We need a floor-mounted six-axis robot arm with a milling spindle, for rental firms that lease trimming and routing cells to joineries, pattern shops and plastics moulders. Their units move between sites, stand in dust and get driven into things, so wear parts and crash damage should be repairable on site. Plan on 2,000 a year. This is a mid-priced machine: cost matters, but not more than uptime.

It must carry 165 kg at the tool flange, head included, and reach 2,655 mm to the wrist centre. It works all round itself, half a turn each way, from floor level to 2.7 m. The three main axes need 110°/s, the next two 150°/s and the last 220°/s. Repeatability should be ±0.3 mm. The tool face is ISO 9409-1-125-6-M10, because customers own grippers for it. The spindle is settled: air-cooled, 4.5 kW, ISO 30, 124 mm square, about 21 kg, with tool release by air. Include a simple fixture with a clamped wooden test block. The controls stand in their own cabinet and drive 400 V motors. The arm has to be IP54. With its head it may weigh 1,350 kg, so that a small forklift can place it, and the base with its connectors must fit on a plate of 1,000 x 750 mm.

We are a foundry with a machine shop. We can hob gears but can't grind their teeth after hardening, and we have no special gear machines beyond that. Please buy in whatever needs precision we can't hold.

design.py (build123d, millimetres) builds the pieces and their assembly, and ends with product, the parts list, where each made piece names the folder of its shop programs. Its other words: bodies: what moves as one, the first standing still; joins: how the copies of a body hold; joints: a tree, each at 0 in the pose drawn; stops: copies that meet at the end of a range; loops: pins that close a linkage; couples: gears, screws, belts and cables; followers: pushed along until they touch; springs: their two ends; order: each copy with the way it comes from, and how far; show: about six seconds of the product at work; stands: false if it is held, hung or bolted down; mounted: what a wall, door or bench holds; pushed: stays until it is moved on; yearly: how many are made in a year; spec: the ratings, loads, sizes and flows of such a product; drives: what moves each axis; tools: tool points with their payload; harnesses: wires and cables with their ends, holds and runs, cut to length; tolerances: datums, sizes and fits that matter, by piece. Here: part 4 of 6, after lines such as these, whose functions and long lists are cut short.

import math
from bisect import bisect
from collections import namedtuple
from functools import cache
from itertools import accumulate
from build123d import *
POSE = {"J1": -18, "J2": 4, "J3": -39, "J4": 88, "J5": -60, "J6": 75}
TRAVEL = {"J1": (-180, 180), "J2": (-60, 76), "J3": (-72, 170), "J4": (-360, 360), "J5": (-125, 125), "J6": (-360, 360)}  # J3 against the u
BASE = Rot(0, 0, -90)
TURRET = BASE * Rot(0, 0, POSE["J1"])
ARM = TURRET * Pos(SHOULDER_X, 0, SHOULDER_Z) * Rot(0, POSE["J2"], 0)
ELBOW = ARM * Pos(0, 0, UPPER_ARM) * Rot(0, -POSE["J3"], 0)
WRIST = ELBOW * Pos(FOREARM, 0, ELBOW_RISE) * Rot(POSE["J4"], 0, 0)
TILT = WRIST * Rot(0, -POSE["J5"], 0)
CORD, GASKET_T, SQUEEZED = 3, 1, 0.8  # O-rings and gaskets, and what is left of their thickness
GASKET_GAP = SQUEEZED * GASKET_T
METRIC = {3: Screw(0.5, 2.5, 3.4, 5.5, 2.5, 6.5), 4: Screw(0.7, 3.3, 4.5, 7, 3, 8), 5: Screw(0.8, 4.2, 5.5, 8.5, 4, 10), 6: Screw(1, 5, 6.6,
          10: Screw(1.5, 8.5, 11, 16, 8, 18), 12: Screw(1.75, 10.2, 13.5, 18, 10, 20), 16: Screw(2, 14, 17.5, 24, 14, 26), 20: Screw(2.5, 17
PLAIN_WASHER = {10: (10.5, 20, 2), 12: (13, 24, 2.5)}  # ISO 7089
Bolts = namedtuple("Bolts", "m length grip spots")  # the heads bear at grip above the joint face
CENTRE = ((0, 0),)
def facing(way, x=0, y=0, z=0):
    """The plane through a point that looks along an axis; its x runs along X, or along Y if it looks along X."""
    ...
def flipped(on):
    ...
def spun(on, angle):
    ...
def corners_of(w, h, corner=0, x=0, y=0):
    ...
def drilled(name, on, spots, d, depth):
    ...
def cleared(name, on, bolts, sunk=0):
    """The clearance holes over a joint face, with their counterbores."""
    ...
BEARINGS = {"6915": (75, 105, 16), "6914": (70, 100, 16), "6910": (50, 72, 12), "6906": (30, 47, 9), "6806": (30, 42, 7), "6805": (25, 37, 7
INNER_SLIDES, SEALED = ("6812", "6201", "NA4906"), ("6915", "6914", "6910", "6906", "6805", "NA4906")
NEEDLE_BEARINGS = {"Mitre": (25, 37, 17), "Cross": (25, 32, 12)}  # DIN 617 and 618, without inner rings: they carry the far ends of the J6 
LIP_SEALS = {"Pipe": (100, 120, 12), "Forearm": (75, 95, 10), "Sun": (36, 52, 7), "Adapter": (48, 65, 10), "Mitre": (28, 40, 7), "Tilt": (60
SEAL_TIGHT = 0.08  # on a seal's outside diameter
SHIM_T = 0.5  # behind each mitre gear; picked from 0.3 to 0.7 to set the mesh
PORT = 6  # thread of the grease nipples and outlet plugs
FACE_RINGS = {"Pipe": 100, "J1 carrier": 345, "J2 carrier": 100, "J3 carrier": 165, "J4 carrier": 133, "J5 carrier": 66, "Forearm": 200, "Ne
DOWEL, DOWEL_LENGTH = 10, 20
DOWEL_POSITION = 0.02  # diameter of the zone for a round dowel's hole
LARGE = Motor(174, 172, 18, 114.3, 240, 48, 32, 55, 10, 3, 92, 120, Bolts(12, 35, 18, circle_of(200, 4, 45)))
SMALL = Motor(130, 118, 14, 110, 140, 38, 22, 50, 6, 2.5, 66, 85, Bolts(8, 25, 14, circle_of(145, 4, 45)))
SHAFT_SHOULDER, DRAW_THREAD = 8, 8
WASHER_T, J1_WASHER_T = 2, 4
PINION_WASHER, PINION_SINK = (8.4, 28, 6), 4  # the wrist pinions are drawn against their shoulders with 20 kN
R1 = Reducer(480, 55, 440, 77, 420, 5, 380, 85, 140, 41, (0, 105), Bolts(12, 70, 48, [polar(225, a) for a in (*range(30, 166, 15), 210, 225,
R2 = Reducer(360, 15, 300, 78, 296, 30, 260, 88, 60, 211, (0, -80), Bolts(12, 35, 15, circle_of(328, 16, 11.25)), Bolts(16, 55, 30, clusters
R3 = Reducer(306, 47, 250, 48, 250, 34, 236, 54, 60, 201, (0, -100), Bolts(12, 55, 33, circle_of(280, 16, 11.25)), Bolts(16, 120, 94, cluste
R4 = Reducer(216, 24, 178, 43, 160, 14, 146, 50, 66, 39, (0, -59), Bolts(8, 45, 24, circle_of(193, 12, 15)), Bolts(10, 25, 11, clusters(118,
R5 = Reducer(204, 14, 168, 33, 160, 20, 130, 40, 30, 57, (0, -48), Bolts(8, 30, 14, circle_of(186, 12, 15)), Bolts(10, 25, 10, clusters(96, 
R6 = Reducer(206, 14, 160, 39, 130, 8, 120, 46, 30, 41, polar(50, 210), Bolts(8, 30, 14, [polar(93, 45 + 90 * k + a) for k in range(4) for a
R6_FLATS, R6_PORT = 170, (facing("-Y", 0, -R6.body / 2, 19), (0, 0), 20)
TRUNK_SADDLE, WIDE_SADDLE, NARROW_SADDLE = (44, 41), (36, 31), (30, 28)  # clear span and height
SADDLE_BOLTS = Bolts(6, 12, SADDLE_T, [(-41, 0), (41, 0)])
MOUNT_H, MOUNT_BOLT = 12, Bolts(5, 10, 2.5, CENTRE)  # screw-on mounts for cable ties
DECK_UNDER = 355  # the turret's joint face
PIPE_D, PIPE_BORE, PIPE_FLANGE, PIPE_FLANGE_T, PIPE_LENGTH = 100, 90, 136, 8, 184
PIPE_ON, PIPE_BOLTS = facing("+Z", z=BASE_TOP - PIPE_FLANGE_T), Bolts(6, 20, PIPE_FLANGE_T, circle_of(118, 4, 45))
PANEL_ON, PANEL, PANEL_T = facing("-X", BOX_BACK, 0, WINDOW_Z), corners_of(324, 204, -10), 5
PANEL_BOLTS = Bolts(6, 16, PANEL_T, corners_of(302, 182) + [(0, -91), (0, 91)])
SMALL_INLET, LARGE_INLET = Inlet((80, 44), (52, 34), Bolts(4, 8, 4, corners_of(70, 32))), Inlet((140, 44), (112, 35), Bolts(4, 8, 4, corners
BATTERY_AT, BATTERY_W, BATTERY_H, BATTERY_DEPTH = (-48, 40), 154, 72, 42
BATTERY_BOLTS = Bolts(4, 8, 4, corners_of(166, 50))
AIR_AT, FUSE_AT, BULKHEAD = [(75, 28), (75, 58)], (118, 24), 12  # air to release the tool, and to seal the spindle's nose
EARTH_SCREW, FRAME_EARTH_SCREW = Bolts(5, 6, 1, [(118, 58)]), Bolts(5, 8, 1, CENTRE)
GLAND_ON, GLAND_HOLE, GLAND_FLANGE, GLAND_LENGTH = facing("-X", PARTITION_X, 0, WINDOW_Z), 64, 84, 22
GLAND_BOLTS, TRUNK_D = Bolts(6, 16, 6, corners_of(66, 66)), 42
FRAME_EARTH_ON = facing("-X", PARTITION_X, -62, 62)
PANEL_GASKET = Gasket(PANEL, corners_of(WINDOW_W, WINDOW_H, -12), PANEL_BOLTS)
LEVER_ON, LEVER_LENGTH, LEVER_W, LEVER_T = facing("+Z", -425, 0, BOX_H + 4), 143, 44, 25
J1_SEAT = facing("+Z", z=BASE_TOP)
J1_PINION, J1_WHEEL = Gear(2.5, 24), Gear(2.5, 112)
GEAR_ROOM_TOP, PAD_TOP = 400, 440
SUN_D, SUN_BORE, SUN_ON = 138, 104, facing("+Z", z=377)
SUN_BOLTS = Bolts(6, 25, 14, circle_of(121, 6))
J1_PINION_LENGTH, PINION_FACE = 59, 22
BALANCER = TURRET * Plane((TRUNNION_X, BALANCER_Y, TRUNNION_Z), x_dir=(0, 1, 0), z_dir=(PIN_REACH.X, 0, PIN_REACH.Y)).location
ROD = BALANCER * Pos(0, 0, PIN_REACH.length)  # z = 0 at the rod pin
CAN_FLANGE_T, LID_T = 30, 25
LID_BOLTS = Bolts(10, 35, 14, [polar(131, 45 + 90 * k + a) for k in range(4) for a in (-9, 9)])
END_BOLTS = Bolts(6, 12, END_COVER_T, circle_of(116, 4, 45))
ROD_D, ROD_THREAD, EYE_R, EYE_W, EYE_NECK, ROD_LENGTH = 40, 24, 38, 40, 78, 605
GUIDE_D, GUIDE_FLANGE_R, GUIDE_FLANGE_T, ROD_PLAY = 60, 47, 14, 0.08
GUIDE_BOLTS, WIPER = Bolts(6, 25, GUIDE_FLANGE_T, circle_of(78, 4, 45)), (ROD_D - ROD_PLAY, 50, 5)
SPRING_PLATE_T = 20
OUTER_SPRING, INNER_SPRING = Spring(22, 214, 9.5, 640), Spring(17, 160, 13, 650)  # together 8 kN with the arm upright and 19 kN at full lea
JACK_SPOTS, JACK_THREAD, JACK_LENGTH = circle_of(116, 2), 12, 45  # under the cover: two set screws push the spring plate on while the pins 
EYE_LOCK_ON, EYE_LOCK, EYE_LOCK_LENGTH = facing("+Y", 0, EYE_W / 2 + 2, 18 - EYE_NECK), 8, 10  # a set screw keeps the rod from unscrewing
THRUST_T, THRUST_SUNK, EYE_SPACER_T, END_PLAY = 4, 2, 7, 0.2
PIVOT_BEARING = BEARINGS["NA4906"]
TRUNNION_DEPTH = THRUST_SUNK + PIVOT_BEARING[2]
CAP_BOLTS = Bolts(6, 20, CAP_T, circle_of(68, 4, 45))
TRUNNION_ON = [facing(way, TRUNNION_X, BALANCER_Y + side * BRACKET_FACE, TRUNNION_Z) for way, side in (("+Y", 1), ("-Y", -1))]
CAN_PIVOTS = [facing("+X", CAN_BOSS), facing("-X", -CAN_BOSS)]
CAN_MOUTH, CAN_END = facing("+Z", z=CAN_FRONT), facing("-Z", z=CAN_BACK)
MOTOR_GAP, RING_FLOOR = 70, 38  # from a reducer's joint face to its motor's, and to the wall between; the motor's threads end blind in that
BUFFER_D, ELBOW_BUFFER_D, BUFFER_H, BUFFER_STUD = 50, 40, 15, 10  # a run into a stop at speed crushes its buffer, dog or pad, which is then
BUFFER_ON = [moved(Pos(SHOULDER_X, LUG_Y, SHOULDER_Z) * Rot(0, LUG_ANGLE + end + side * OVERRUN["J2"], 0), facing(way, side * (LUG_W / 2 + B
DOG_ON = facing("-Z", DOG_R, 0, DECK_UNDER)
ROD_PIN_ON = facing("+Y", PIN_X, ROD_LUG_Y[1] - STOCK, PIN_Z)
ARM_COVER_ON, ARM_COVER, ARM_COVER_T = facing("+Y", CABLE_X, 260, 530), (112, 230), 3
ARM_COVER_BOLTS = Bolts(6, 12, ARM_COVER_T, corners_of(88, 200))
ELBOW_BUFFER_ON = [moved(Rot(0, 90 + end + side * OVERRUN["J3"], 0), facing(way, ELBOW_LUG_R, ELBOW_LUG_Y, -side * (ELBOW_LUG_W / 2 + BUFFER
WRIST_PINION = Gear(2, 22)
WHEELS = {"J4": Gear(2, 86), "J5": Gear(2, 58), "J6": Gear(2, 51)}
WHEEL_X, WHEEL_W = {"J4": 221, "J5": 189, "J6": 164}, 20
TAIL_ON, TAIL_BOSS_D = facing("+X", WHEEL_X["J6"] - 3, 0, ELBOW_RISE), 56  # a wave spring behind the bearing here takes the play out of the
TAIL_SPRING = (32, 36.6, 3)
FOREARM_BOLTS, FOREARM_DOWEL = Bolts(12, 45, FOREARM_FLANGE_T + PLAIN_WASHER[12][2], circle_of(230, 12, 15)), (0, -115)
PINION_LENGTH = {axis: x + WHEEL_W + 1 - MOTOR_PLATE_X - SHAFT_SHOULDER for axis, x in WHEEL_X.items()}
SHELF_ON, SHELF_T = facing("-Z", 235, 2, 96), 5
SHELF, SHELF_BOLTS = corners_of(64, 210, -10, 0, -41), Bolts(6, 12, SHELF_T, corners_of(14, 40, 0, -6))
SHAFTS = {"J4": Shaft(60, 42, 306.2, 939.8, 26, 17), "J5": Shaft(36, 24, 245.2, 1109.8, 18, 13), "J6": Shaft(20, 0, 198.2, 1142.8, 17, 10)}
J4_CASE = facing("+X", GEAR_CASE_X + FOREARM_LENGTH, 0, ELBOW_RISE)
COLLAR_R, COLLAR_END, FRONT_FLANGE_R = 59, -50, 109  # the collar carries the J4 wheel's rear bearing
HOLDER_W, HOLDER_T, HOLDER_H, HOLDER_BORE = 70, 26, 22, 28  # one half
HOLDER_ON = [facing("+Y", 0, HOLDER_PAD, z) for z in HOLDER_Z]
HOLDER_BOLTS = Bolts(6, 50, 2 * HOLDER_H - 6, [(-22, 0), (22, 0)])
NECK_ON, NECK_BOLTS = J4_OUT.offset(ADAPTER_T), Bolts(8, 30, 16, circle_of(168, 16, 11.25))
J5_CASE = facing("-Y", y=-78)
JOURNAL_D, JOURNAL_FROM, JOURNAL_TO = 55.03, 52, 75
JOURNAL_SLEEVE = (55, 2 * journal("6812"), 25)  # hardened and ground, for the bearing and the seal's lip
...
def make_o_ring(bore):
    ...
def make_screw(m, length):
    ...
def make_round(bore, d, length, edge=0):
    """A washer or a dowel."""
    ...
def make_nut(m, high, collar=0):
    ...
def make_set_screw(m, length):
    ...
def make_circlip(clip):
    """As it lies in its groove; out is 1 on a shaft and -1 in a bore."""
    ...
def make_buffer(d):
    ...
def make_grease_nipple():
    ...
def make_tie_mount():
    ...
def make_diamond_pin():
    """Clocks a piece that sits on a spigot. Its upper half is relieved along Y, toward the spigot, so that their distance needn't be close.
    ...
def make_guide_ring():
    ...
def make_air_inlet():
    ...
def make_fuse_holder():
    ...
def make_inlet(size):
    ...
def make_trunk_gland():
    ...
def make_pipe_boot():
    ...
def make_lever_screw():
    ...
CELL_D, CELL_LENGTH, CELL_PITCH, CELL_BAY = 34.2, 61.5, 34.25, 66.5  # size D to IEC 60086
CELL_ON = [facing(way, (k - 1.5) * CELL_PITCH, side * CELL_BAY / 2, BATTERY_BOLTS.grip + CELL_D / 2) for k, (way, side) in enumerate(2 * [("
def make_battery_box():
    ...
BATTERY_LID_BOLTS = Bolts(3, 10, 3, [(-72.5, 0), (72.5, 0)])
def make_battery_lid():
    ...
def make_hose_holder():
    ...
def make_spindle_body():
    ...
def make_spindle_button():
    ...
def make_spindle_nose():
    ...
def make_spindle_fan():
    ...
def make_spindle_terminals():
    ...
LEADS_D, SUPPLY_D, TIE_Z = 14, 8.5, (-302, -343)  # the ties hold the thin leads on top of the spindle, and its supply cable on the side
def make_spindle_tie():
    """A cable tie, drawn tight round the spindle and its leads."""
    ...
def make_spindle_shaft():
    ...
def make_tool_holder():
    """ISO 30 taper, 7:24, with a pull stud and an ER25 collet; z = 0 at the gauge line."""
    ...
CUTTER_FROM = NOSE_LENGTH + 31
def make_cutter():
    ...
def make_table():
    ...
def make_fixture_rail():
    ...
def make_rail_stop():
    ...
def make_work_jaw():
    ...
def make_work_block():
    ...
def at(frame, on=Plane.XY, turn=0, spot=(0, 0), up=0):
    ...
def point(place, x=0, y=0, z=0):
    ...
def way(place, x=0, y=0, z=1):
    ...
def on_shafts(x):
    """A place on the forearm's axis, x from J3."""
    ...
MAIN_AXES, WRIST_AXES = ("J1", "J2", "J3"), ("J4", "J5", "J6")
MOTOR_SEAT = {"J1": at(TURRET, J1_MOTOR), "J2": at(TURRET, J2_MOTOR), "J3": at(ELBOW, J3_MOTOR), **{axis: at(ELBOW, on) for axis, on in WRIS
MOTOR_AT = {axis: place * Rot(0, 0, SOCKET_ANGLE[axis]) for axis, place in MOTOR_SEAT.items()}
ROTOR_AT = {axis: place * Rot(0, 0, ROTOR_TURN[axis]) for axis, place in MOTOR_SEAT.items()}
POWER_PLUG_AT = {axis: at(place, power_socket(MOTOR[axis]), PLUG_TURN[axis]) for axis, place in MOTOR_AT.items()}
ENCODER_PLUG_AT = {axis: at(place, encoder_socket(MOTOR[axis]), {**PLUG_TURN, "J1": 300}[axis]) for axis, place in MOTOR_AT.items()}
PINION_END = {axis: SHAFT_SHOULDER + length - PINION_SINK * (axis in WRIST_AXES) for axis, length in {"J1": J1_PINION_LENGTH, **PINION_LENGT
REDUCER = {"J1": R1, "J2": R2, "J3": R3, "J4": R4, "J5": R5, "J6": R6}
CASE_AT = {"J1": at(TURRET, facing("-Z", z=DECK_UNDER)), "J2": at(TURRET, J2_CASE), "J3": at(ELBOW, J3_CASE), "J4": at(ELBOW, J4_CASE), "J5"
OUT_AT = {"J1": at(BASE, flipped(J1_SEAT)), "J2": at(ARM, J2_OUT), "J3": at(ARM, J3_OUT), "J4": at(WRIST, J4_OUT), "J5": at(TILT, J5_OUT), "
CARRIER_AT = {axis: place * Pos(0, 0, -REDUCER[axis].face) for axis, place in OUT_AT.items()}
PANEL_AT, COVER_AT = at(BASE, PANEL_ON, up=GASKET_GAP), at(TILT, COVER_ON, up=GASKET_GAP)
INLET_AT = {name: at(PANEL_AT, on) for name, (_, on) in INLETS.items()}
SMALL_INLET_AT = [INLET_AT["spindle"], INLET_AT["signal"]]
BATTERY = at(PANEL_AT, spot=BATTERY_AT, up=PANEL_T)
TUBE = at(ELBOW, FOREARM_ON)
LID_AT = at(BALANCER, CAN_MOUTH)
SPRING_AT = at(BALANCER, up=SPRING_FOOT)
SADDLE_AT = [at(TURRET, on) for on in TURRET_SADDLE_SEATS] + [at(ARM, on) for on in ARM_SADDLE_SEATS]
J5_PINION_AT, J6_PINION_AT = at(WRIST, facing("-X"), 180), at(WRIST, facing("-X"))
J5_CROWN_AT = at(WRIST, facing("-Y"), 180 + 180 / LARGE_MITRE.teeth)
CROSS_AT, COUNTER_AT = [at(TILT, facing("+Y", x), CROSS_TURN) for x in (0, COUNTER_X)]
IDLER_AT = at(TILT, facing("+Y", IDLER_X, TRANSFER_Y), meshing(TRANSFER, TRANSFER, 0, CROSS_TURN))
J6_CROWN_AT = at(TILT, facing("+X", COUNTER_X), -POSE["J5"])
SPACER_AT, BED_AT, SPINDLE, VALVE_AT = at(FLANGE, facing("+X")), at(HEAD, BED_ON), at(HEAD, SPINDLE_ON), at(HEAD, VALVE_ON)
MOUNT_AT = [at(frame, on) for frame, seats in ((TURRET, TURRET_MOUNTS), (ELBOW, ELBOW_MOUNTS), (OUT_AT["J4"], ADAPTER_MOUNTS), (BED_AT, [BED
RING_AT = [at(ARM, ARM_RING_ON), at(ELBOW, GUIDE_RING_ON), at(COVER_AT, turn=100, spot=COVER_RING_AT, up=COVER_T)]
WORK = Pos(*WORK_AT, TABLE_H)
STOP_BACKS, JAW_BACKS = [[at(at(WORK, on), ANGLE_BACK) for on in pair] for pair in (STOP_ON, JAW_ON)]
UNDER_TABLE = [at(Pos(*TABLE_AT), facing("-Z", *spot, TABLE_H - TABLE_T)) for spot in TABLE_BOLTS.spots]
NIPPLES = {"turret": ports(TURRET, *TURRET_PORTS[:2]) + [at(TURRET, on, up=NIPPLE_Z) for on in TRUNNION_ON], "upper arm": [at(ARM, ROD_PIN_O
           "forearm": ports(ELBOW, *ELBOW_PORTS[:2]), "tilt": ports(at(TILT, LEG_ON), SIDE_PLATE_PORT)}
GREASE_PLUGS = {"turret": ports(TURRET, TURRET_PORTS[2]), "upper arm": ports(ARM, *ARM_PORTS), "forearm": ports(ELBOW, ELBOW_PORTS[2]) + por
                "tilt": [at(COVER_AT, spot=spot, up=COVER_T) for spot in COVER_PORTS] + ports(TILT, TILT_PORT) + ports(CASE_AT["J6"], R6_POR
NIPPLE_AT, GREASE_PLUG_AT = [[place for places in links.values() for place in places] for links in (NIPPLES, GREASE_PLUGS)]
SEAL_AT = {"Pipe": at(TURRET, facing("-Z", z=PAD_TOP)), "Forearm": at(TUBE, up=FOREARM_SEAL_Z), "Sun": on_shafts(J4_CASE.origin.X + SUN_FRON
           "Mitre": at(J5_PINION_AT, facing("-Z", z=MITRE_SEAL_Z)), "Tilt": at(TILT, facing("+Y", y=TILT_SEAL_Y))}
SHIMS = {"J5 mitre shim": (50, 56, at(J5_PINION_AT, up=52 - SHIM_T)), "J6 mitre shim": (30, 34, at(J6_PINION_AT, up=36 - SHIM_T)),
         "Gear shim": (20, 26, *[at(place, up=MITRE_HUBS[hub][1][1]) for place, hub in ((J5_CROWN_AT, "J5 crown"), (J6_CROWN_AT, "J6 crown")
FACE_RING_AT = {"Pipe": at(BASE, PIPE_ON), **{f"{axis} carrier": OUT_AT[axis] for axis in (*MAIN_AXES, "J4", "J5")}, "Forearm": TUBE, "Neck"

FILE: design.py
DIAMOND_PIN_AT = [at(at(BASE, J1_SEAT, spot=R1.dowel), facing("-Z")),
                  *[at(OUT_AT[axis], turn=math.degrees(math.atan2(x, -y)), spot=(x, y)) for axis in list(POSE)[1:] for x, y in [REDUCER[axis].dowel]],
                  at(TUBE, spot=FOREARM_DOWEL), at(SPACER_AT, spot=FLANGE_DOWEL)]  # each with its relief toward the spigot
DOWEL_AT = [*[at(HEAD, FOOT_ON, spot=spot) for spot in FOOT_DOWELS], *[at(TILT, LEG_ON, spot=spot) for spot in LEG_DOWELS]]
BEARING_AT = {
    "6830": [at(TURRET, up=GEAR_ROOM_TOP)],
    "NA4906": [*[at(BALANCER, on, up=-TRUNNION_DEPTH) for on in CAN_PIVOTS], at(ROD, facing("+X")), at(ROD, facing("-X"))],
    "6915": [at(TUBE, up=COLLAR_END)],
    "6914": [at(TUBE, up=-10)],
    "6910": [on_shafts(WHEEL_X["J4"]), at(J5_PINION_AT, up=52), at(J5_PINION_AT, up=64), on_shafts(WHEEL_X["J4"] + 12)],
    "6906": [on_shafts(WHEEL_X["J5"])],
    "6805": [at(ELBOW, TAIL_ON, up=-BEARINGS["6805"][2])],
    "6806": [at(J6_PINION_AT, up=36), at(J6_PINION_AT, up=43)],
    "6004": [at(place, up=CROSS_BEARING_Y + z) for place in (CROSS_AT, COUNTER_AT) for z in (0, 12)],
    "6812": [at(TILT, facing("+Y", y=TILT_BEARING_Y))],
    "6201": [at(IDLER_AT, up=IDLER_CLIP.z + IDLER_CLIP.slot)],
}
SCREWS = {  # class 12.9, in aluminium tightened to 600 MPa; those in reducers, gears and pivots are set with thread locker
    "Pipe screw": (PIPE_BOLTS, at(BASE, PIPE_ON)),
    "Panel screw": (PANEL_BOLTS, PANEL_AT),
    "Power inlet screw": (LARGE_INLET.bolts, INLET_AT["power"]),
    "Inlet screw": (SMALL_INLET.bolts, *SMALL_INLET_AT),
    "Gland screw": (GLAND_BOLTS, at(BASE, GLAND_ON)),
    "Battery box screw": (BATTERY_BOLTS, BATTERY),
    "Battery lid screw": (BATTERY_LID_BOLTS, at(BATTERY, up=BATTERY_DEPTH)),
    "J1 carrier bolt": (R1.out_bolts, at(BASE, J1_SEAT)),
    "J1 case bolt": (R1.case_bolts, at(TURRET, up=DECK_UNDER)),
    **{f"{axis} case bolt": (REDUCER[axis].case_bolts, CASE_AT[axis]) for axis in list(POSE)[1:]},
    **{f"{axis} carrier bolt": (REDUCER[axis].out_bolts, OUT_AT[axis]) for axis in list(POSE)[1:]},
    "Sun screw": (SUN_BOLTS, at(TURRET, SUN_ON)),
    "Main motor bolt": (LARGE.bolts, *[at(MOTOR_SEAT[axis], facing("-Z")) for axis in MAIN_AXES]),
    "Wrist motor bolt": (SMALL.bolts, *[at(MOTOR_SEAT[axis], facing("-Z")) for axis in WRIST_AXES]),
    "Main motor cap screw": (cap_bolts(LARGE), *[at(MOTOR_AT[axis], motor_back(LARGE)) for axis in MAIN_AXES]),
    "Wrist motor cap screw": (cap_bolts(SMALL), *[at(MOTOR_AT[axis], motor_back(SMALL)) for axis in WRIST_AXES]),
    **{f"{axis} draw bolt": (Bolts(DRAW_THREAD, length, J1_WASHER_T if axis == "J1" else PINION_WASHER[2], CENTRE), at(ROTOR_AT[axis], up=PINION_END[axis]))
       for axis, length in (("J1", 35), ("J4", 80), ("J5", 50), ("J6", 25))},
    "Input draw bolt": (Bolts(8, 70, 0, CENTRE), *[at(ROTOR_AT[axis], up=MOTOR_GAP + INPUT_END) for axis in ("J2", "J3")]),
    "Lid bolt": (LID_BOLTS, LID_AT),
    "Guide screw": (GUIDE_BOLTS, at(LID_AT, up=LID_T)),
    "Balancer cover screw": (END_BOLTS, at(BALANCER, CAN_END)),
    "Trunnion screw": (CAP_BOLTS, *[at(TURRET, on) for on in TRUNNION_ON]),
    "Rod pin screw": (CAP_BOLTS, at(ARM, ROD_PIN_ON)),
    "Saddle screw": (SADDLE_BOLTS, *SADDLE_AT),
    "Mount screw": (MOUNT_BOLT, *MOUNT_AT),
    "Earth screw": (EARTH_SCREW._replace(spots=[(x, -y) for x, y in EARTH_SCREW.spots]), at(PANEL_AT, facing("-Z"))),
    "Frame earth screw": (FRAME_EARTH_SCREW, at(BASE, FRAME_EARTH_ON)),
    "Arm cover screw": (ARM_COVER_BOLTS, at(ARM, ARM_COVER_ON)),
    "Shelf screw": (SHELF_BOLTS, at(ELBOW, SHELF_ON)),
    "Forearm bolt": (FOREARM_BOLTS, TUBE),
    "Holder screw": (HOLDER_BOLTS, *[at(TUBE, on) for on in HOLDER_ON]),
    "Neck bolt": (NECK_BOLTS, at(WRIST, NECK_ON)),
    "Pad screw": (PAD_BOLTS, *[at(WRIST, on) for on in PAD_ON]),
    "Gear end screw": (END_SCREW, *[at(place, facing("-Z", z=MITRE_HUBS[hub][-1][1])) for place, hub in ((J5_CROWN_AT, "J5 crown"), (J6_CROWN_AT, "J6 crown"))], *[at(place, up=TRANSFER_Y + TRANSFER_W) for place in (CROSS_AT, COUNTER_AT)]),
    "Keeper screw": (KEEPER_BOLTS, at(TILT, KEEPER_ON)),
    "Cartridge screw": (CARTRIDGE_BOLTS, at(TILT, CARTRIDGE_ON)),
    "Leg bolt": (LEG_BOLTS, at(TILT, LEG_ON)),
    "Wrist cover screw": (COVER_BOLTS, COVER_AT),
    "Tool bolt": (TOOL_BOLTS, SPACER_AT),
    "Foot bolt": (FOOT_BOLTS, at(HEAD, FOOT_ON)),
    "Bed bolt": (BED_BOLTS, BED_AT),
    "Spindle bolt": (SPINDLE_BOLTS, at(BED_AT, facing("-Z", z=BED_T))),
    "Valve screw": (VALVE_BOLTS, VALVE_AT),
    "Table bolt": (TABLE_BOLTS, Pos(*TABLE_AT, TABLE_H)),
    "Rail end screw": (STOP_BOLTS, *STOP_BACKS),
    "Jaw screw": (JAW_BOLTS, *[at(WORK, on) for on in JAW_ON]),
    "Clamp screw": (CLAMP_SCREWS, JAW_BACKS[0]),
}


def screws(name):
    bolts, *places = SCREWS[name]
    return [at(place, spot=spot, up=bolts.grip) * make_screw(bolts.m, bolts.length) for place in places for spot in bolts.spots]


def placed(piece, places):
    return [place * piece for place in places]


def washers(name):
    bolts, place = SCREWS[name]
    size = PLAIN_WASHER[bolts.m]
    return placed(make_round(*size), [at(place, spot=spot, up=bolts.grip - size[2]) for spot in bolts.spots])


def shims(name):
    bore, d, *places = SHIMS[name]
    return placed(make_round(bore + 0.1, d, SHIM_T), places)


def lip_seal(name):
    return SEAL_AT[name] * make_lip_seal(*LIP_SEALS[name])


def inner_rings(size):
    return placed(make_inner_ring(*BEARINGS[size]), BEARING_AT[size])


def outer_rings(size):
    return placed(make_outer_ring(*BEARINGS[size]), BEARING_AT[size])


def main_bearings(axis):
    return placed(make_main_bearing(REDUCER[axis]), [at(CASE_AT[axis], up=z) for z in (0, REDUCER[axis].body_t - 17)])


def case_o_ring(axis):
    return at(CASE_AT[axis], up=0.3 * CORD) * make_o_ring(REDUCER[axis].spigot + 5)


def face_o_ring(name):
    return at(FACE_RING_AT[name], up=-0.3 * CORD) * make_o_ring(FACE_RINGS[name])


def make_valve_block():
    with BuildPart() as block:
        extrude(outline(corners_of(VALVE_W, VALVE_T, -8, VALVE_X, VALVE_T / 2), Plane.XZ), VALVE_H / 2, both=True)
        fillet(block.edges().filter_by(Plane.XZ), 4)
        turned([(0, -36), (POPPET_D / 2, -36, -14), (POPPET_D / 2, 0, -5), (STEM_D / 2, 0), (STEM_D / 2, COIL_H - 1), (STEM_THREAD / 2, COIL_H - 1),
                (STEM_THREAD / 2, COIL_H + COIL_NUT_H, 0.5), (0, COIL_H + COIL_NUT_H)], spun(POPPET_ON, 90))
        machine(cleared("screws", Plane.XY, VALVE_BOLTS, VALVE_T - VALVE_BOLTS.grip) + [cut for on in VALVE_PORTS.values() for cut in drilled("port", on, CENTRE, VALVE_PORT, 9)])
    return block.part


def make_valve_coil():
    with BuildPart() as coil:
        extrude(outline(corners_of(COIL_LENGTH, COIL_W, -18, (COIL_W - COIL_LENGTH) / 2)), COIL_H)
        fillet(coil.edges().group_by(Axis.Z)[-1], 6)
        extrude(discs(STEM_D + 0.4), COIL_H, mode=Mode.SUBTRACT)
    return coil.part


def make_air_fitting():
    with BuildPart() as fitting:
        turned([(0, -7), (VALVE_PORT / 2, -7, 0.5), (VALVE_PORT / 2, 0), (7.5, 0), (7.5, 29, -4), (0, 29)])
        extrude(polygon_of(16, 6), 7)
        turned([(0, -24), (6.5, -24), (6.5, -3), (5, -3), (5, -2), (7, -2), (7, 0, 0.5), (0, 0)], FITTING_MOUTH)
        machine(drilled("way", facing("-Z", z=-7), CENTRE, 6, 30) + drilled("way", FITTING_MOUTH, CENTRE, 5, 24))
    return fitting.part


def make_silencer():
    with BuildPart() as silencer:
        turned([(0, -7), (VALVE_PORT / 2, -7, 0.5), (VALVE_PORT / 2, 0), (6, 0), (6, 5), (4.5, 22, -2), (0, 22)])
        extrude(polygon_of(13, 6), 5)
    return silencer.part


if __name__ == "__main__":
    main_motors, wrist_motors = [[MOTOR_AT[axis] for axis in axes] for axes in (MAIN_AXES, WRIST_AXES)]
    assembly = Compound(children=[
        BASE * make_base(),  # Base-1
        at(BASE, PIPE_ON) * make_cable_pipe(),  # Cable pipe-1
        PANEL_AT * make_connector_panel(),  # Connector panel-1
        INLET_AT["power"] * make_inlet(LARGE_INLET),  # Power inlet-1
        *placed(make_inlet(SMALL_INLET), SMALL_INLET_AT),  # Inlet
        at(BASE, GLAND_ON) * make_trunk_gland(),  # Trunk gland-1
        at(BASE, PIPE_ON, up=PIPE_LENGTH) * make_pipe_boot(),  # Pipe boot-1
        at(BASE, LEVER_ON) * make_stop_lever(),  # Stop lever-1
        at(BASE, LEVER_ON) * make_lever_screw(),  # Lever screw-1
        at(TURRET, flipped(DOG_ON)) * make_stop_dog(),  # Stop dog-1
        *placed(make_air_inlet(), [at(PANEL_AT, spot=spot, up=PANEL_T) for spot in AIR_AT]),  # Air inlet
        at(PANEL_AT, spot=FUSE_AT, up=PANEL_T) * make_fuse_holder(),  # Fuse holder-1
        *placed(make_nut(BULKHEAD, 6), [at(PANEL_AT, facing("-Z", *spot)) for spot in (*AIR_AT, FUSE_AT)]),  # Bulkhead nut
        at(PANEL_AT, up=-(GASKET_T + GASKET_GAP) / 2) * make_gasket(PANEL_GASKET),  # Panel gasket-1
        *placed(make_tie_mount(), MOUNT_AT),  # Tie mount
        *placed(make_guide_ring(), RING_AT),  # Guide ring
        BATTERY * make_battery_box(),  # Battery box-1
        at(BATTERY, up=BATTERY_DEPTH) * make_battery_lid(),  # Battery lid-1
        *placed(make_round(0, CELL_D, CELL_LENGTH, 1), [at(BATTERY, on, up=CELL_BAY - CELL_LENGTH) for on in CELL_ON]),  # Cell
        *placed(make_round(10.4, 12, CELL_BAY - CELL_LENGTH), [at(BATTERY, on) for on in CELL_ON]),  # Cell spring
        TURRET * make_turret(),  # Turret-1
        CASE_AT["J1"] * make_j1_sun(),  # J1 sun-1
        at(TURRET, SUN_ON) * make_centre_gear(),  # Centre gear-1
        lip_seal("Pipe"),  # Pipe seal-1
        at(ROTOR_AT["J1"], up=SHAFT_SHOULDER) * make_pinion(J1_PINION, LARGE, J1_PINION_LENGTH),  # J1 pinion-1
        at(ROTOR_AT["J1"], up=PINION_END["J1"]) * make_round(8.4, 40, J1_WASHER_T),  # J1 pinion washer-1
        *placed(make_buffer(BUFFER_D), [at(TURRET, on) for on in BUFFER_ON]),  # Buffer
        ROTOR_AT["J2"] * make_input_gear(),  # J2 input gear-1
        ROTOR_AT["J3"] * make_input_gear(),  # J3 input gear-1

        BALANCER * make_balancer_housing(),  # Balancer housing-1
        LID_AT * make_balancer_lid(),  # Balancer lid-1
        at(BALANCER, CAN_END) * make_balancer_cover(),  # Balancer cover-1
        at(LID_AT, up=LID_T) * make_rod_guide(),  # Rod guide-1
        SPRING_AT * make_balancer_rod(),  # Balancer rod-1
        ROD * make_rod_eye(),  # Rod eye-1
        SPRING_AT * make_spring_plate(),  # Spring plate-1
        at(SPRING_AT, facing("-Z", z=-SPRING_PLATE_T)) * make_nut(ROD_THREAD, 21.5, 7.2),  # Rod nut-1
        at(ROD, EYE_LOCK_ON) * make_set_screw(EYE_LOCK, EYE_LOCK_LENGTH),  # Eye set screw-1
        *placed(make_eye_spacer(), [at(place, up=PIVOT_BEARING[2] + END_PLAY) for place in BEARING_AT["NA4906"][2:]]),  # Eye spacer
        *placed(make_round(30.2, 46.8, THRUST_T), [at(BALANCER, on, up=-THRUST_SUNK) for on in CAN_PIVOTS]),  # Trunnion washer
        *placed(make_set_screw(JACK_THREAD, JACK_LENGTH), [at(BALANCER, CAN_END, spot=spot) for spot in JACK_SPOTS]),  # Jack screw
        at(LID_AT, up=LID_T + GUIDE_FLANGE_T - WIPER[2]) * make_lip_seal(*WIPER),  # Rod wiper-1
        SPRING_AT * make_spring(OUTER_SPRING),  # Outer spring-1
        SPRING_AT * make_spring(INNER_SPRING),  # Inner spring-1
        *placed(make_pivot_pin(*TRUNNION_PIN, TRUNNION_FEEDS), [at(TURRET, on) for on in TRUNNION_ON]),  # Trunnion pin
        at(ARM, ROD_PIN_ON) * make_pivot_pin(*ROD_PIN, ROD_FEEDS),  # Rod pin-1
        ARM * make_upper_arm(),  # Upper arm-1
        at(ARM, ARM_COVER_ON) * make_arm_cover(),  # Arm cover-1
        SADDLE_AT[0] * make_saddle(*TRUNK_SADDLE),  # Trunk saddle-1
        *placed(make_saddle(*WIDE_SADDLE), SADDLE_AT[1:4]),  # Wide saddle
        SADDLE_AT[4] * make_saddle(*NARROW_SADDLE),  # Narrow saddle-1
        ELBOW * make_elbow_housing(),  # Elbow housing-1
        at(ELBOW, SHELF_ON) * make_cable_shelf(),  # Cable shelf-1
        *placed(make_buffer(ELBOW_BUFFER_D), [at(ELBOW, on) for on in ELBOW_BUFFER_ON]),  # Elbow buffer
        at(ELBOW, TAIL_ON, up=-BEARINGS["6805"][2] - TAIL_SPRING[2]) * make_round(*TAIL_SPRING),  # Tail spring-1
        at(ROTOR_AT["J4"], up=SHAFT_SHOULDER) * make_pinion(WRIST_PINION, SMALL, PINION_LENGTH["J4"]),  # J4 pinion-1
        on_shafts(WHEEL_X["J4"]) * make_wheel("J4"),  # J4 wheel-1
        on_shafts(SHAFTS["J4"].rear) * make_drive_shaft("J4"),  # J4 shaft-1
        at(ROTOR_AT["J5"], up=SHAFT_SHOULDER) * make_pinion(WRIST_PINION, SMALL, PINION_LENGTH["J5"]),  # J5 pinion-1
        on_shafts(WHEEL_X["J5"]) * make_wheel("J5"),  # J5 wheel-1
        on_shafts(SHAFTS["J5"].rear) * make_drive_shaft("J5"),  # J5 shaft-1
        at(ROTOR_AT["J6"], up=SHAFT_SHOULDER) * make_pinion(WRIST_PINION, SMALL, PINION_LENGTH["J6"]),  # J6 pinion-1
        on_shafts(WHEEL_X["J6"]) * make_wheel("J6"),  # J6 wheel-1
        on_shafts(SHAFTS["J6"].rear) * make_drive_shaft("J6"),  # J6 shaft-1
        *placed(make_round(*PINION_WASHER), [at(ROTOR_AT[axis], up=PINION_END[axis]) for axis in WRIST_AXES]),  # Pinion washer
        TUBE * make_forearm(),  # Forearm-1
        *washers("Forearm bolt"),  # Forearm washer
        *placed(make_hose_holder(), [at(TUBE, half) for on in HOLDER_ON for half in (on, flipped(on.offset(2 * HOLDER_H)))]),  # Hose holder
        on_shafts(J4_CASE.origin.X) * make_j4_sun(),  # J4 sun-1
        OUT_AT["J4"] * make_wrist_adapter(),  # Wrist adapter-1
        WRIST * make_wrist_body(),  # Wrist body-1
        at(WRIST, facing("+Y", y=JOURNAL_FROM)) * make_round(*JOURNAL_SLEEVE, 0.6),  # Journal sleeve-1
        *placed(make_stop_pad(), [at(WRIST, on) for on in PAD_ON]),  # Stop pad
        J5_PINION_AT * make_mitre(LARGE_MITRE, "J5 pinion"),  # J5 mitre gear-1
        J5_CROWN_AT * make_mitre(LARGE_MITRE, "J5 crown"),  # J5 crown gear-1
        J5_CROWN_AT * make_input_shaft("J5 crown", -J5_CASE.origin.Y),  # J5 input shaft-1
        J6_PINION_AT * make_mitre(SMALL_MITRE, "J6 pinion"),  # J6 mitre gear-1
        at(J6_PINION_AT, up=22) * make_round(0, 20 + SEAL_TIGHT, 4, 0.5),  # Mitre plug-1
        at(J5_PINION_AT, up=MITRE_NEEDLE_MOUTH) * make_needle_bearing(*NEEDLE_BEARINGS["Mitre"]),  # Mitre needle bearing-1
        at(WRIST, facing("-Y", y=CROSS_NEEDLE_Y)) * make_needle_bearing(*NEEDLE_BEARINGS["Cross"]),  # Cross needle bearing-1
        *placed(make_mitre(SMALL_MITRE, "cross"), [CROSS_AT, COUNTER_AT]),  # Cross mitre gear
        *placed(make_transfer_gear(), [CROSS_AT, COUNTER_AT]),  # Transfer gear
        IDLER_AT * make_idler_gear(),  # Idler gear-1
        at(TILT, facing("+Y", IDLER_X, CASE_FLOOR)) * make_idler_pin(),  # Idler pin-1
        at(IDLER_AT, up=IDLER_CLIP.z) * make_circlip(IDLER_CLIP),  # Idler circlip-1
        at(TILT, facing("+Y", IDLER_X, CASE_FLOOR), up=PIN_CLIP.z + PIN_CLIP.slot - PIN_CLIP.t) * make_circlip(PIN_CLIP),  # Pin circlip-1
        at(TILT, CARTRIDGE_ON) * make_cartridge(),  # Bearing cartridge-1
        J6_CROWN_AT * make_mitre(SMALL_MITRE, "J6 crown"),  # J6 crown gear-1
        J6_CROWN_AT * make_input_shaft("J6 crown", J6_CASE.origin.X - COUNTER_X),  # J6 input shaft-1
        *placed(make_round(6.6, 22, WASHER_T), [*SCREWS["Gear end screw"][1:], *[at(TILT, KEEPER_ON, spot=spot) for spot in KEEPER_BOLTS.spots]]),  # Gear washer
        TILT * make_tilt_housing(),  # Tilt housing-1
        lip_seal("Forearm"),  # Forearm seal-1
        lip_seal("Sun"),  # Sun seal-1
        lip_seal("Adapter"),  # Adapter seal-1
        lip_seal("Mitre"),  # Mitre seal-1
        lip_seal("Tilt"),  # Tilt seal-1
        *shims("J5 mitre shim"),  # J5 mitre shim
        *shims("J6 mitre shim"),  # J6 mitre shim
        *shims("Gear shim"),  # Gear shim
        at(TILT, LEG_ON) * make_side_plate(),  # Side plate-1
        at(COVER_AT, up=-(GASKET_T + GASKET_GAP) / 2) * make_gasket(COVER_GASKET),  # Wrist gasket-1
        COVER_AT * make_wrist_cover(),  # Wrist cover-1
        OUT_AT["J6"] * make_tool_flange(),  # Tool flange-1
        SPACER_AT * make_tool_spacer(),  # Tool spacer-1
        HEAD * make_spindle_bracket(),  # Spindle bracket-1
        *washers("Foot bolt"),  # Foot washer
        BED_AT * make_spindle_bed(),  # Spindle bed-1
        VALVE_AT * make_valve_block(),  # Valve block-1
        at(VALVE_AT, COIL_ON) * make_valve_coil(),  # Valve coil-1
        at(VALVE_AT, COIL_ON, up=COIL_H) * make_round(STEM_THREAD, 20, COIL_NUT_H, 0.5),  # Coil nut-1
        *placed(make_air_fitting(), [at(VALVE_AT, VALVE_PORTS[name]) for name in ("in", "out")]),  # Air fitting
        at(VALVE_AT, VALVE_PORTS["exhaust"]) * make_silencer(),  # Silencer-1
        SPINDLE * make_spindle_body(),  # Spindle body-1
        SPINDLE * make_spindle_nose(),  # Spindle nose-1
        at(SPINDLE, BUTTON_ON) * make_spindle_button(),  # Spindle button-1
        SPINDLE * make_spindle_fan(),  # Spindle cowl-1
        SPINDLE * make_spindle_terminals(),  # Spindle terminal box-1
        *placed(make_spindle_tie(), [at(SPINDLE, up=z) for z in TIE_Z]),  # Spindle tie
        SPINDLE * make_spindle_shaft(),  # Spindle shaft-1
        at(SPINDLE, up=NOSE_LENGTH + 6) * make_tool_holder(),  # Tool holder-1
        at(SPINDLE, up=CUTTER_FROM) * make_cutter(),  # Cutter-1
        *placed(make_motor_case(LARGE), main_motors),  # Main motor case
        *placed(make_motor_stator(LARGE), main_motors),  # Main motor stator
        *placed(make_motor_brake(LARGE), main_motors),  # Main motor brake
        *placed(make_motor_encoder(LARGE), main_motors),  # Main motor encoder
        *placed(make_motor_cap(LARGE), main_motors),  # Main motor cap
        *placed(make_o_ring(LARGE.cap_ring), [at(place, motor_back(LARGE), up=0.3 * CORD) for place in main_motors]),  # Main motor cap O-ring
        *placed(make_motor_rotor(LARGE), [ROTOR_AT[axis] for axis in MAIN_AXES]),  # Main motor rotor
        *placed(make_o_ring(round(LARGE.pilot) + 7), [at(place, up=-0.3 * CORD) for place in main_motors]),  # Main motor O-ring
        *placed(make_motor_case(SMALL), wrist_motors),  # Wrist motor case
        *placed(make_motor_stator(SMALL), wrist_motors),  # Wrist motor stator
        *placed(make_motor_brake(SMALL), wrist_motors),  # Wrist motor brake
        *placed(make_motor_encoder(SMALL), wrist_motors),  # Wrist motor encoder
        *placed(make_motor_cap(SMALL), wrist_motors),  # Wrist motor cap
        *placed(make_o_ring(SMALL.cap_ring), [at(place, motor_back(SMALL), up=0.3 * CORD) for place in wrist_motors]),  # Wrist motor cap O-ring
        *placed(make_motor_rotor(SMALL), [ROTOR_AT[axis] for axis in WRIST_AXES]),  # Wrist motor rotor
        *placed(make_o_ring(round(SMALL.pilot) + 7), [at(place, up=-0.3 * CORD) for place in wrist_motors]),  # Wrist motor O-ring
        CASE_AT["J1"] * make_reducer_case(R1),  # J1 reducer case-1
        CARRIER_AT["J1"] * make_reducer_carrier(R1, FACE_RINGS["J1 carrier"]),  # J1 reducer carrier-1
        *main_bearings("J1"),  # J1 main bearing
        case_o_ring("J1"),  # J1 O-ring-1
        CASE_AT["J2"] * make_reducer_case(R2),  # J2 reducer case-1
        CARRIER_AT["J2"] * make_reducer_carrier(R2, FACE_RINGS["J2 carrier"]),  # J2 reducer carrier-1
        *main_bearings("J2"),  # J2 main bearing
        case_o_ring("J2"),  # J2 O-ring-1
        CASE_AT["J3"] * make_reducer_case(R3),  # J3 reducer case-1
        CARRIER_AT["J3"] * make_reducer_carrier(R3, FACE_RINGS["J3 carrier"]),  # J3 reducer carrier-1
        *main_bearings("J3"),  # J3 main bearing
        case_o_ring("J3"),  # J3 O-ring-1
        CASE_AT["J4"] * make_reducer_case(R4),  # J4 reducer case-1
        CARRIER_AT["J4"] * make_reducer_carrier(R4, FACE_RINGS["J4 carrier"]),  # J4 reducer carrier-1
        *main_bearings("J4"),  # J4 main bearing
        case_o_ring("J4"),  # J4 O-ring-1
        CASE_AT["J5"] * make_reducer_case(R5),  # J5 reducer case-1
        CARRIER_AT["J5"] * make_reducer_carrier(R5, FACE_RINGS["J5 carrier"]),  # J5 reducer carrier-1
        *main_bearings("J5"),  # J5 main bearing
        case_o_ring("J5"),  # J5 O-ring-1
        CASE_AT["J6"] * make_reducer_case(R6),  # J6 reducer case-1
        CARRIER_AT["J6"] * make_reducer_carrier(R6),  # J6 reducer carrier-1
        *main_bearings("J6"),  # J6 main bearing
        case_o_ring("J6"),  # J6 O-ring-1
        *inner_rings("6830"),  # Bearing 6830 inner
        *outer_rings("6830"),  # Bearing 6830 outer
        *inner_rings("NA4906"),  # Bearing NA4906 inner
        *outer_rings("NA4906"),  # Bearing NA4906 outer
        *inner_rings("6915"),  # Bearing 6915 inner
        *outer_rings("6915"),  # Bearing 6915 outer
        *inner_rings("6914"),  # Bearing 6914 inner
        *outer_rings("6914"),  # Bearing 6914 outer
        *inner_rings("6910"),  # Bearing 6910 inner
        *outer_rings("6910"),  # Bearing 6910 outer
        *inner_rings("6906"),  # Bearing 6906 inner
        *outer_rings("6906"),  # Bearing 6906 outer
        *inner_rings("6805"),  # Bearing 6805 inner
        *outer_rings("6805"),  # Bearing 6805 outer
        *inner_rings("6806"),  # Bearing 6806 inner
        *outer_rings("6806"),  # Bearing 6806 outer
        *inner_rings("6004"),  # Bearing 6004 inner
        *outer_rings("6004"),  # Bearing 6004 outer
        *inner_rings("6812"),  # Bearing 6812 inner
        *outer_rings("6812"),  # Bearing 6812 outer
        *inner_rings("6201"),  # Bearing 6201 inner
        *outer_rings("6201"),  # Bearing 6201 outer
        *placed(make_plug(*POWER_PLUG), POWER_PLUG_AT.values()),  # Power plug
        *placed(make_plug(*ENCODER_PLUG), ENCODER_PLUG_AT.values()),  # Encoder plug
        *placed(make_grease_nipple(), NIPPLE_AT),  # Grease nipple
        *placed(make_set_screw(PORT, 6), GREASE_PLUG_AT),  # Grease plug
        face_o_ring("Pipe"),  # Pipe O-ring-1
        face_o_ring("J1 carrier"),  # J1 carrier O-ring-1
        face_o_ring("J2 carrier"),  # J2 carrier O-ring-1
        face_o_ring("J3 carrier"),  # J3 carrier O-ring-1
        face_o_ring("J4 carrier"),  # J4 carrier O-ring-1
        face_o_ring("J5 carrier"),  # J5 carrier O-ring-1
        face_o_ring("Forearm"),  # Forearm O-ring-1
        face_o_ring("Neck"),  # Neck O-ring-1
        *placed(make_round(0, DOWEL, DOWEL_LENGTH, 0.5), [at(place, up=-DOWEL_LENGTH / 2) for place in DOWEL_AT]),  # Dowel
        *placed(make_diamond_pin(), DIAMOND_PIN_AT),  # Diamond pin
        *screws("Pipe screw"),  # Pipe screw
        *screws("Panel screw"),  # Panel screw
        *screws("Power inlet screw"),  # Power inlet screw
        *screws("Inlet screw"),  # Inlet screw
        *screws("Gland screw"),  # Gland screw
        *screws("Battery box screw"),  # Battery box screw
        *screws("Battery lid screw"),  # Battery lid screw
        *screws("J1 carrier bolt"),  # J1 carrier bolt
        *screws("J1 case bolt"),  # J1 case bolt
        *screws("J2 case bolt"),  # J2 case bolt
        *screws("J3 case bolt"),  # J3 case bolt
        *screws("J4 case bolt"),  # J4 case bolt
        *screws("J5 case bolt"),  # J5 case bolt
        *screws("J6 case bolt"),  # J6 case bolt
        *screws("J2 carrier bolt"),  # J2 carrier bolt
        *screws("J3 carrier bolt"),  # J3 carrier bolt
        *screws("J4 carrier bolt"),  # J4 carrier bolt
        *screws("J5 carrier bolt"),  # J5 carrier bolt
        *screws("J6 carrier bolt"),  # J6 carrier bolt
        *screws("Sun screw"),  # Sun screw
        *screws("Main motor bolt"),  # Main motor bolt
        *screws("Wrist motor bolt"),  # Wrist motor bolt
        *screws("Main motor cap screw"),  # Main motor cap screw
        *screws("Wrist motor cap screw"),  # Wrist motor cap screw
        *screws("J1 draw bolt"),  # J1 draw bolt
        *screws("J4 draw bolt"),  # J4 draw bolt
        *screws("J5 draw bolt"),  # J5 draw bolt
        *screws("J6 draw bolt"),  # J6 draw bolt
        *screws("Input draw bolt"),  # Input draw bolt
        *screws("Lid bolt"),  # Lid bolt
        *screws("Guide screw"),  # Guide screw
        *screws("Balancer cover screw"),  # Balancer cover screw
        *screws("Trunnion screw"),  # Trunnion screw
        *screws("Rod pin screw"),  # Rod pin screw
        *screws("Saddle screw"),  # Saddle screw
        *screws("Mount screw"),  # Mount screw
        *screws("Earth screw"),  # Earth screw
        *screws("Frame earth screw"),  # Frame earth screw
        *screws("Arm cover screw"),  # Arm cover screw
        *screws("Shelf screw"),  # Shelf screw
        *screws("Forearm bolt"),  # Forearm bolt
        *screws("Holder screw"),  # Holder screw
        *screws("Neck bolt"),  # Neck bolt
        *screws("Pad screw"),  # Pad screw
        *screws("Gear end screw"),  # Gear end screw
        *screws("Keeper screw"),  # Keeper screw
        *screws("Cartridge screw"),  # Cartridge screw
        *screws("Leg bolt"),  # Leg bolt
        *screws("Wrist cover screw"),  # Wrist cover screw
        *screws("Tool bolt"),  # Tool bolt
        *screws("Foot bolt"),  # Foot bolt
        *screws("Bed bolt"),  # Bed bolt
        *screws("Spindle bolt"),  # Spindle bolt
        *screws("Valve screw"),  # Valve screw
        *screws("Table bolt"),  # Table bolt
        *screws("Rail end screw"),  # Rail end screw
        *screws("Jaw screw"),  # Jaw screw
        *screws("Clamp screw"),  # Clamp screw
        Pos(*TABLE_AT) * make_table(),  # Fixture table-1
        WORK * make_fixture_rail(),  # Fixture rail-1
        *placed(make_rail_stop(), [at(WORK, on) for on in STOP_ON]),  # Rail stop
        *placed(make_work_jaw(), [at(WORK, on) for on in JAW_ON]),  # Work jaw
        *placed(make_round(*PLAIN_WASHER[TABLE_BOLTS.m]), UNDER_TABLE),  # Table washer
        *placed(make_nut(TABLE_BOLTS.m, 10.8), [at(place, up=2.5) for place in UNDER_TABLE]),  # Table nut
        at(WORK, up=RAIL_H) * make_work_block(),  # Work block-1
    ])


# ================================================================ The product
YELLOW, STEEL, BLACK = "#f7cf08 paint", "bright steel", "blackened steel"
# The aluminium castings go out for T6 before they are machined; the shop has no such furnace, and counts them as cast
GEAR_STEEL, IRON, CAST_ALLOY, PLATE_ALLOY, SHEET = "case-hardening steel 16MnCr5", "ductile iron", "aluminium A356", "aluminium 6061-T6", "mild steel S235"
MOTOR_PARTS = ("case", "stator", "brake", "encoder")
MAIN_TORQUE, WRIST_TORQUE = 30, 8  # N m at standstill, without end
MOTOR_NAME = {"Main motor": f"AC servo motor 400 V 5.5 kW, {MAIN_TORQUE} Nm, 4000 rpm, with 90 V brake and 20-bit optical absolute encoder",
              "Wrist motor": f"AC servo motor 400 V 2.5 kW, {WRIST_TORQUE} Nm, 4000 rpm, with 90 V brake and 20-bit optical absolute encoder"}
REDUCER_DATA = {"J1": (3100, 7800, 80000), "J2": (5400, 12000, 60000), "J3": (4100, 9300, 40000), "J4": (980, 2450, 15000), "J5": (980, 2450, 11000), "J6": (600, 1500, 8500)}  # rated and peak N m, grams
REDUCER_YIELD, SPUR_YIELD, MITRE_YIELD = 0.85, 0.98, 0.97
INPUT_TORQUE = {"J1": MAIN_TORQUE * J1_WHEEL.teeth / J1_PINION.teeth * SPUR_YIELD, "J2": MAIN_TORQUE, "J3": MAIN_TORQUE,
                **{axis: WRIST_TORQUE * WHEELS[axis].teeth / WRIST_PINION.teeth * SPUR_YIELD ** spurs * MITRE_YIELD ** mitres for axis, spurs, mitres in (("J4", 1, 0), ("J5", 1, 1), ("J6", 3, 2))}}
RATED = {axis: min(REDUCER_DATA[axis][0], math.floor(torque * REDUCER[axis].ratio * REDUCER_YIELD)) for axis, torque in INPUT_TORQUE.items()}
BATTERY_BOX = "battery box 4 x D, 6 V, IP65, with flange gasket and contact springs of free length 10"
SOLENOID_VALVE = "3/2 poppet valve, 10 bar, with 24 V solenoid coil and M8 socket"
SPEED = {"J1": 110, "J2": 110, "J3": 110, "J4": 150, "J5": 150, "J6": 220}


def made(name, material, finish, **more):
    return {name: {"folder": name.lower().replace(" ", "_"), "material": material, "finish": finish, **more}}


def bought(name, what, finish, material="steel", grams=None, **more):
    return {name: {"bought": what, "finish": finish, "material": material, **({"grams": round(grams)} if grams else {}), **more}}


def threads(on, spots, m, depth, male=False, pitch=None):
    return [{"male": male, "d": m, "pitch": pitch or METRIC[m].pitch, "from": point(on.location, *spot), "to": point(on.location, *spot, -depth)} for spot in spots]


def motor_pieces(name, motor, case, stator, rotor, brake, cap):
    what = MOTOR_NAME[name]
    return {**bought(f"{name} case", what, "black paint", "aluminium", case, threads=threads(power_socket(motor), CENTRE, POWER_PLUG[0], 10, True, 1) + threads(motor_back(motor), cap_bolts(motor).spots, cap_bolts(motor).m, 8)),
            **bought(f"{name} stator", what, "copper", "copper", stator),
            **bought(f"{name} rotor", what, STEEL, "steel", rotor, threads=threads(Plane.XY.offset(motor.shaft_end), CENTRE, DRAW_THREAD, 24)),
            **bought(f"{name} brake", what, "zinc steel", "steel", brake),
            **bought(f"{name} encoder", what, "black plastic", "PBT-GF30", 75),
            **bought(f"{name} cap", f"encoder cap with M12 socket and leads, for frame {motor.square}", "black plastic", "PBT-GF30", cap, threads=threads(encoder_socket(motor), CENTRE, ENCODER_PLUG[0], 10, True, 1)),
            f"{name} O-ring": {"bought": f"ORING {round(motor.pilot) + 7}x{CORD}"}, f"{name} cap O-ring": {"bought": f"ORING {motor.cap_ring}x{CORD}"}}


def reducer_pieces(axis, sun, sun_threads):
    unit, (rated, _, grams) = REDUCER[axis], REDUCER_DATA[axis]
    what = f"two-stage cycloidal reducer {unit.ratio}:1, {rated} Nm, with main bearings"
    case_threads = threads(facing("-Z"), unit.case_bolts.spots, unit.case_bolts.m, 30) if unit is R1 else threads(R6_PORT[0], CENTRE, PORT, 12) if unit is R6 else []
    out_threads = [] if unit is R1 else threads(Plane.XY.offset(unit.face), unit.out_bolts.spots, unit.out_bolts.m, 2 * unit.out_bolts.m)
    return {**bought(f"{axis} reducer case", what, BLACK, grams=0.38 * grams, threads=case_threads),
            **bought(f"{axis} reducer carrier", what, BLACK, grams=0.55 * grams, threads=out_threads),
            **bought(f"{axis} main bearing", what, STEEL),
            **bought(sun, what, STEEL, grams=0.03 * grams, threads=sun_threads),
            f"{axis} O-ring": {"bought": f"ORING {unit.spigot + 5}x{CORD}"}}


def copies(name, *numbers):
    """The copies of that name: the given ones, all screws of a set, or the only one."""
    if not numbers:
        numbers = range(1, len(SCREWS[name][0].spots) * len(SCREWS[name][1:]) + 1) if name in SCREWS else [1]
    return [f"{name}-{k}" for k in numbers]


def each(*names):
    return [copy for name in names for copy in ([name] if name.startswith("@") or name.rpartition("-")[2].isdigit() else copies(name))]


def motor_copy(axis, part):
    return f"{'Main' if axis in MAIN_AXES else 'Wrist'} motor {part}-{list(POSE).index(axis) % 3 + 1}"


def screw_set(name, k):
    """The screws at the k-th place of that name."""
    count = len(SCREWS[name][0].spots)
    return copies(name)[count * (int(k) - 1):count * int(k)]


def motor_screws(axis, kind):
    return screw_set(*motor_copy(axis, kind).split("-"))


def motor_fixed(axis):
    return [*[motor_copy(axis, part) for part in (*MOTOR_PARTS, "cap", "O-ring", "cap O-ring")], *[f"{name}-{axis[1]}" for name in ("Power plug", "Encoder plug")],
            *motor_screws(axis, "bolt"), *motor_screws(axis, "cap screw")]


def case_side(axis):
    return each(f"{axis} reducer case", f"{axis} main bearing-1", f"{axis} main bearing-2", f"{axis} O-ring", f"{axis} case bolt")


def carrier_ring(axis):
    return [f"{axis} carrier O-ring"] * (f"{axis} carrier" in FACE_RINGS)


def carrier_side(axis):
    return each(f"{axis} reducer carrier", f"{axis} carrier bolt", f"Diamond pin-{axis[1]}", *carrier_ring(axis))


# Each bearing: size, copy, what its inner ring sits on, what its outer ring sits in
BEARING_SEATS = [
    ("6830", 1, "Centre gear-1", "Turret-1"), *[(size, 1, "J4 wheel-1", "Forearm-1") for size in ("6915", "6914")], *[("6910", k, "J5 wheel-1", "J4 wheel-1") for k in (1, 4)], ("6906", 1, "J6 wheel-1", "J5 wheel-1"),
    ("6805", 1, "J6 wheel-1", "Elbow housing-1"), ("6812", 1, "Journal sleeve-1", "Tilt housing-1"), ("6201", 1, "Idler pin-1", "Idler gear-1"),
    *[("NA4906", k, f"Trunnion pin-{k}", "Balancer housing-1") for k in (1, 2)], *[("NA4906", k, "Rod pin-1", "Rod eye-1") for k in (3, 4)],
    *[("6910", k, "J5 mitre gear-1", "Wrist adapter-1") for k in (2, 3)], *[("6806", k, "J6 mitre gear-1", "J5 mitre gear-1") for k in (1, 2)],
    *[("6004", k, "Cross mitre gear-1", "Wrist body-1") for k in (1, 2)], *[("6004", k, "Cross mitre gear-2", "Bearing cartridge-1") for k in (3, 4)],
]
RING_SEATS = [(f"Bearing {size} {side}-{k}", holder, (side == "inner") != (size in INNER_SLIDES)) for size, k, *holders in BEARING_SEATS for side, holder in zip(("inner", "outer"), holders)]  # ring, seat, pressed
BONDED = each("Wrist adapter", "J5 mitre gear", "Wrist body", "Bearing cartridge")  # once a mitre is shimmed, retaining compound fixes its outer rings in these
SEAL_SEATS = {"Pipe seal-1": "Turret-1", "Forearm seal-1": "Forearm-1", "Sun seal-1": "J4 sun-1", "Adapter seal-1": "Wrist adapter-1", "Mitre seal-1": "J5 mitre gear-1", "Tilt seal-1": "Tilt housing-1",
              "Mitre plug-1": "J6 mitre gear-1", "Rod wiper-1": "Rod guide-1", "Pipe boot-1": "Cable pipe-1"}
FITTINGS = [(f"Grease {name}-{k}", link) for name, links in (("nipple", NIPPLES), ("plug", GREASE_PLUGS)) for k, link in enumerate([link for link, places in links.items() for _ in places], 1)]
SADDLES = each("Trunk saddle", *copies("Wide saddle", 1, 2, 3), "Narrow saddle")
FOREARM_WASHERS, FOOT_WASHERS = [[copy.replace("bolt", "washer") for copy in copies(name)] for name in ("Forearm bolt", "Foot bolt")]
BODIES = {
    "base": each("Base", *carrier_side("J1")),
    "turret": each("Turret", "Stop dog", "Pipe seal", *case_side("J1"), *case_side("J2"), *motor_fixed("J1"), *motor_fixed("J2"), *copies("Buffer", 1, 2), *copies("Trunnion pin", 1, 2), "Trunnion screw",
                   *SADDLES[:3], *copies("Saddle screw", *range(1, 7)), "Tie mount-1", "Mount screw-1"),
    "upper arm": each("Upper arm", *carrier_side("J2"), *carrier_side("J3"), "Rod pin", "Rod pin screw", "Arm cover", "Arm cover screw", *SADDLES[3:], *copies("Saddle screw", *range(7, 11)), *copies("Eye spacer", 1, 2), "Guide ring-1"),
    "forearm": each("Elbow housing", "Forearm", "Forearm bolt", "Diamond pin-7", *case_side("J3"), *case_side("J4"), *[copy for axis in ("J3", *WRIST_AXES) for copy in motor_fixed(axis)],
                    "Cable shelf", "Shelf screw", *copies("Hose holder", *range(1, 7)), "Holder screw", "Forearm O-ring", "Tie mount-2", "Mount screw-2", "Guide ring-2",
                    *FOREARM_WASHERS, *copies("Elbow buffer", 1, 2), "Tail spring", "Forearm seal"),

    "wrist": each("Wrist body", "Wrist adapter", "Neck bolt", "Neck O-ring", *carrier_side("J4"), *case_side("J5"), "Adapter seal", "Journal sleeve", "Cross needle bearing", *copies("Stop pad", 1, 2), "Pad screw", *copies("Tie mount", 3, 4), *copies("Mount screw", 3, 4)),
    "tilt": each("Tilt housing", "Side plate", "Leg bolt", "Wrist cover", "Wrist cover screw", "Tilt seal", "Idler pin", "Bearing cartridge", "Cartridge screw", *carrier_side("J5"), *case_side("J6"),
                 "Wrist gasket", "Guide ring-3", "Pin circlip", "Keeper screw", *copies("Gear washer", 5, 6), *copies("Dowel", 3, 4)),
    "flange": each("Tool flange", *carrier_side("J6"), "Tool spacer", "Tool bolt", "Diamond pin-8", *copies("Dowel", 1, 2), "Spindle bracket", "Foot bolt", *FOOT_WASHERS, "Spindle bed", "Bed bolt", "Spindle bolt", "Valve block", "Valve screw",
                   "Spindle body", "Spindle nose", "Spindle button", "Spindle cowl", "Spindle terminal box", "Tie mount-5", "Mount screw-5", *copies("Spindle tie", 1, 2), "Valve coil", "Coil nut", "Silencer", *copies("Air fitting", 1, 2)),
    "cutter": each("Spindle shaft", "Tool holder", "Cutter"),
    "balancer": each("Balancer housing", "Balancer lid", "Lid bolt", "Balancer cover", "Balancer cover screw", "Rod guide", "Guide screw", "Outer spring", "Inner spring",
                     "Rod wiper", *copies("Jack screw", 1, 2), *copies("Trunnion washer", 1, 2)),
    "J1 stop": each("Stop lever"),
    "balancer rod": each("Balancer rod", "Rod eye", "Spring plate", "Rod nut", "Eye set screw"),
    "centre gear": each("Centre gear", "J1 sun", "Sun screw"),
    "J1 rotor": each(motor_copy("J1", "rotor"), "J1 pinion", "J1 pinion washer", "J1 draw bolt"),
    **{f"{axis} rotor": each(motor_copy(axis, "rotor"), f"{axis} input gear", f"Input draw bolt-{k}") for k, axis in ((1, "J2"), (2, "J3"))},
    **{f"{axis} rotor": each(motor_copy(axis, "rotor"), f"{axis} pinion", f"Pinion washer-{k}", f"{axis} draw bolt") for k, axis in enumerate(WRIST_AXES, 1)},
    "J4 shaft": each("J4 wheel", "J4 shaft", "J4 sun", "Sun seal"),
    "J5 shaft": each("J5 wheel", "J5 shaft", "J5 mitre gear", "J5 mitre shim", "Mitre seal", "Mitre needle bearing"),
    "J6 shaft": each("J6 wheel", "J6 shaft", "J6 mitre gear", "J6 mitre shim", "Mitre plug"),
    "J5 crown": each("J5 crown gear", "J5 input shaft", "Gear shim-1", "Gear washer-1", "Gear end screw-1"),
    "J6 crown": each("J6 crown gear", "J6 input shaft", "Gear shim-2", "Gear washer-2", "Gear end screw-2"),
    "cross shaft": each("Cross mitre gear-1", "Transfer gear-1", "Gear shim-3", "Gear washer-3", "Gear end screw-3"),
    "counter shaft": each("Cross mitre gear-2", "Transfer gear-2", "Gear shim-4", "Gear washer-4", "Gear end screw-4"),
    "idler": each("Idler gear", "Idler circlip"),
}


def hinge(name, on, place, moves=None):
    travel = {"range": [end - POSE[name] for end in TRAVEL[name]]} if name in POSE else {}
    return {"name": name, "type": "hinge", "on": on, "moves": moves or name, "at": point(place), "axis": way(place), **travel}


def geared(follows, drive, ratio, follower, driver, **more):
    return {"follows": follows, "drive": drive, "ratio": ratio, "between": each(follower, driver), **more}


def doweled(cuts, name, face):
    """The holes of a pair of dowels, placed from the joint face and from each other."""
    holes = [point(cut.on.location, *spot, -cut.depth / 2) for cut in cuts if cut.name == name for spot in cut.spots]
    return {"datums": [face, holes[0]], "features": [{"at": hole, "d": DOWEL, "size": "H7", "position": DOWEL_POSITION} for hole in holes]}


def put(names, place=None, travel=0):
    """A step: the copies come in along the place's z, from so far above it, or below if that is negative."""
    names = each(names) if isinstance(names, str) else each(*names)
    return {"put": names, **({"from": way(place, z=travel), "travel": abs(travel)} if travel else {})}


def screw_in(name, *numbers):
    bolts, *places = SCREWS[name]
    return put(copies(name, *numbers), places[(numbers[0] - 1) // len(bolts.spots) if numbers else 0], bolts.length + 20)


def bearing(size, k=1):
    return [f"Bearing {size} inner-{k}", f"Bearing {size} outer-{k}"]


def from_aside(names, place, bolts):
    """Steps for a ring of bolts or washers behind a wider flange: each comes in from the side, and then along its hole."""
    return [{"put": [name], "path": [[(bolts.length + 10) * v for v in way(place)], [250 * v for v in way(place, *spot, 0)]]} for name, spot in zip(names, bolts.spots)]


def on_bench(first, place, travel, *others):
    """A group: shims, bearings or seals go onto a piece from one side."""
    return {"group": first.lower().replace("-", " "), "steps": [put(first), *[put(names, place, travel) for names in others]]}


def reducer_group(axis, *more):
    unit = [f"{axis} reducer case", f"{axis} reducer carrier", *copies(f"{axis} main bearing", 1, 2), *more]
    return {"group": f"{axis} reducer", "steps": [put(unit), put(f"{axis} O-ring", CASE_AT[axis], -70), put([f"Diamond pin-{axis[1]}", *carrier_ring(axis)], CASE_AT[axis], 20)]}


def motor_steps(axis, *on_shaft):
    place = MOTOR_SEAT[axis]
    aside = [put([motor_copy(axis, part) for part in (*MOTOR_PARTS, "rotor")]), put(motor_copy(axis, "O-ring"), place, 70), *[put(name, place, 110) for name in on_shaft]]
    aside += [put(names, place, -45) for names in (motor_copy(axis, "cap O-ring"), motor_copy(axis, "cap"), motor_screws(axis, "cap screw"))]
    if axis == "J5":  # its sockets lie between the motors
        aside += plug_steps(axis)
    return [{"group": f"{axis} motor", "steps": aside}, put(f"@{axis} motor", place, -130), put(motor_screws(axis, "bolt"), place, -60)]
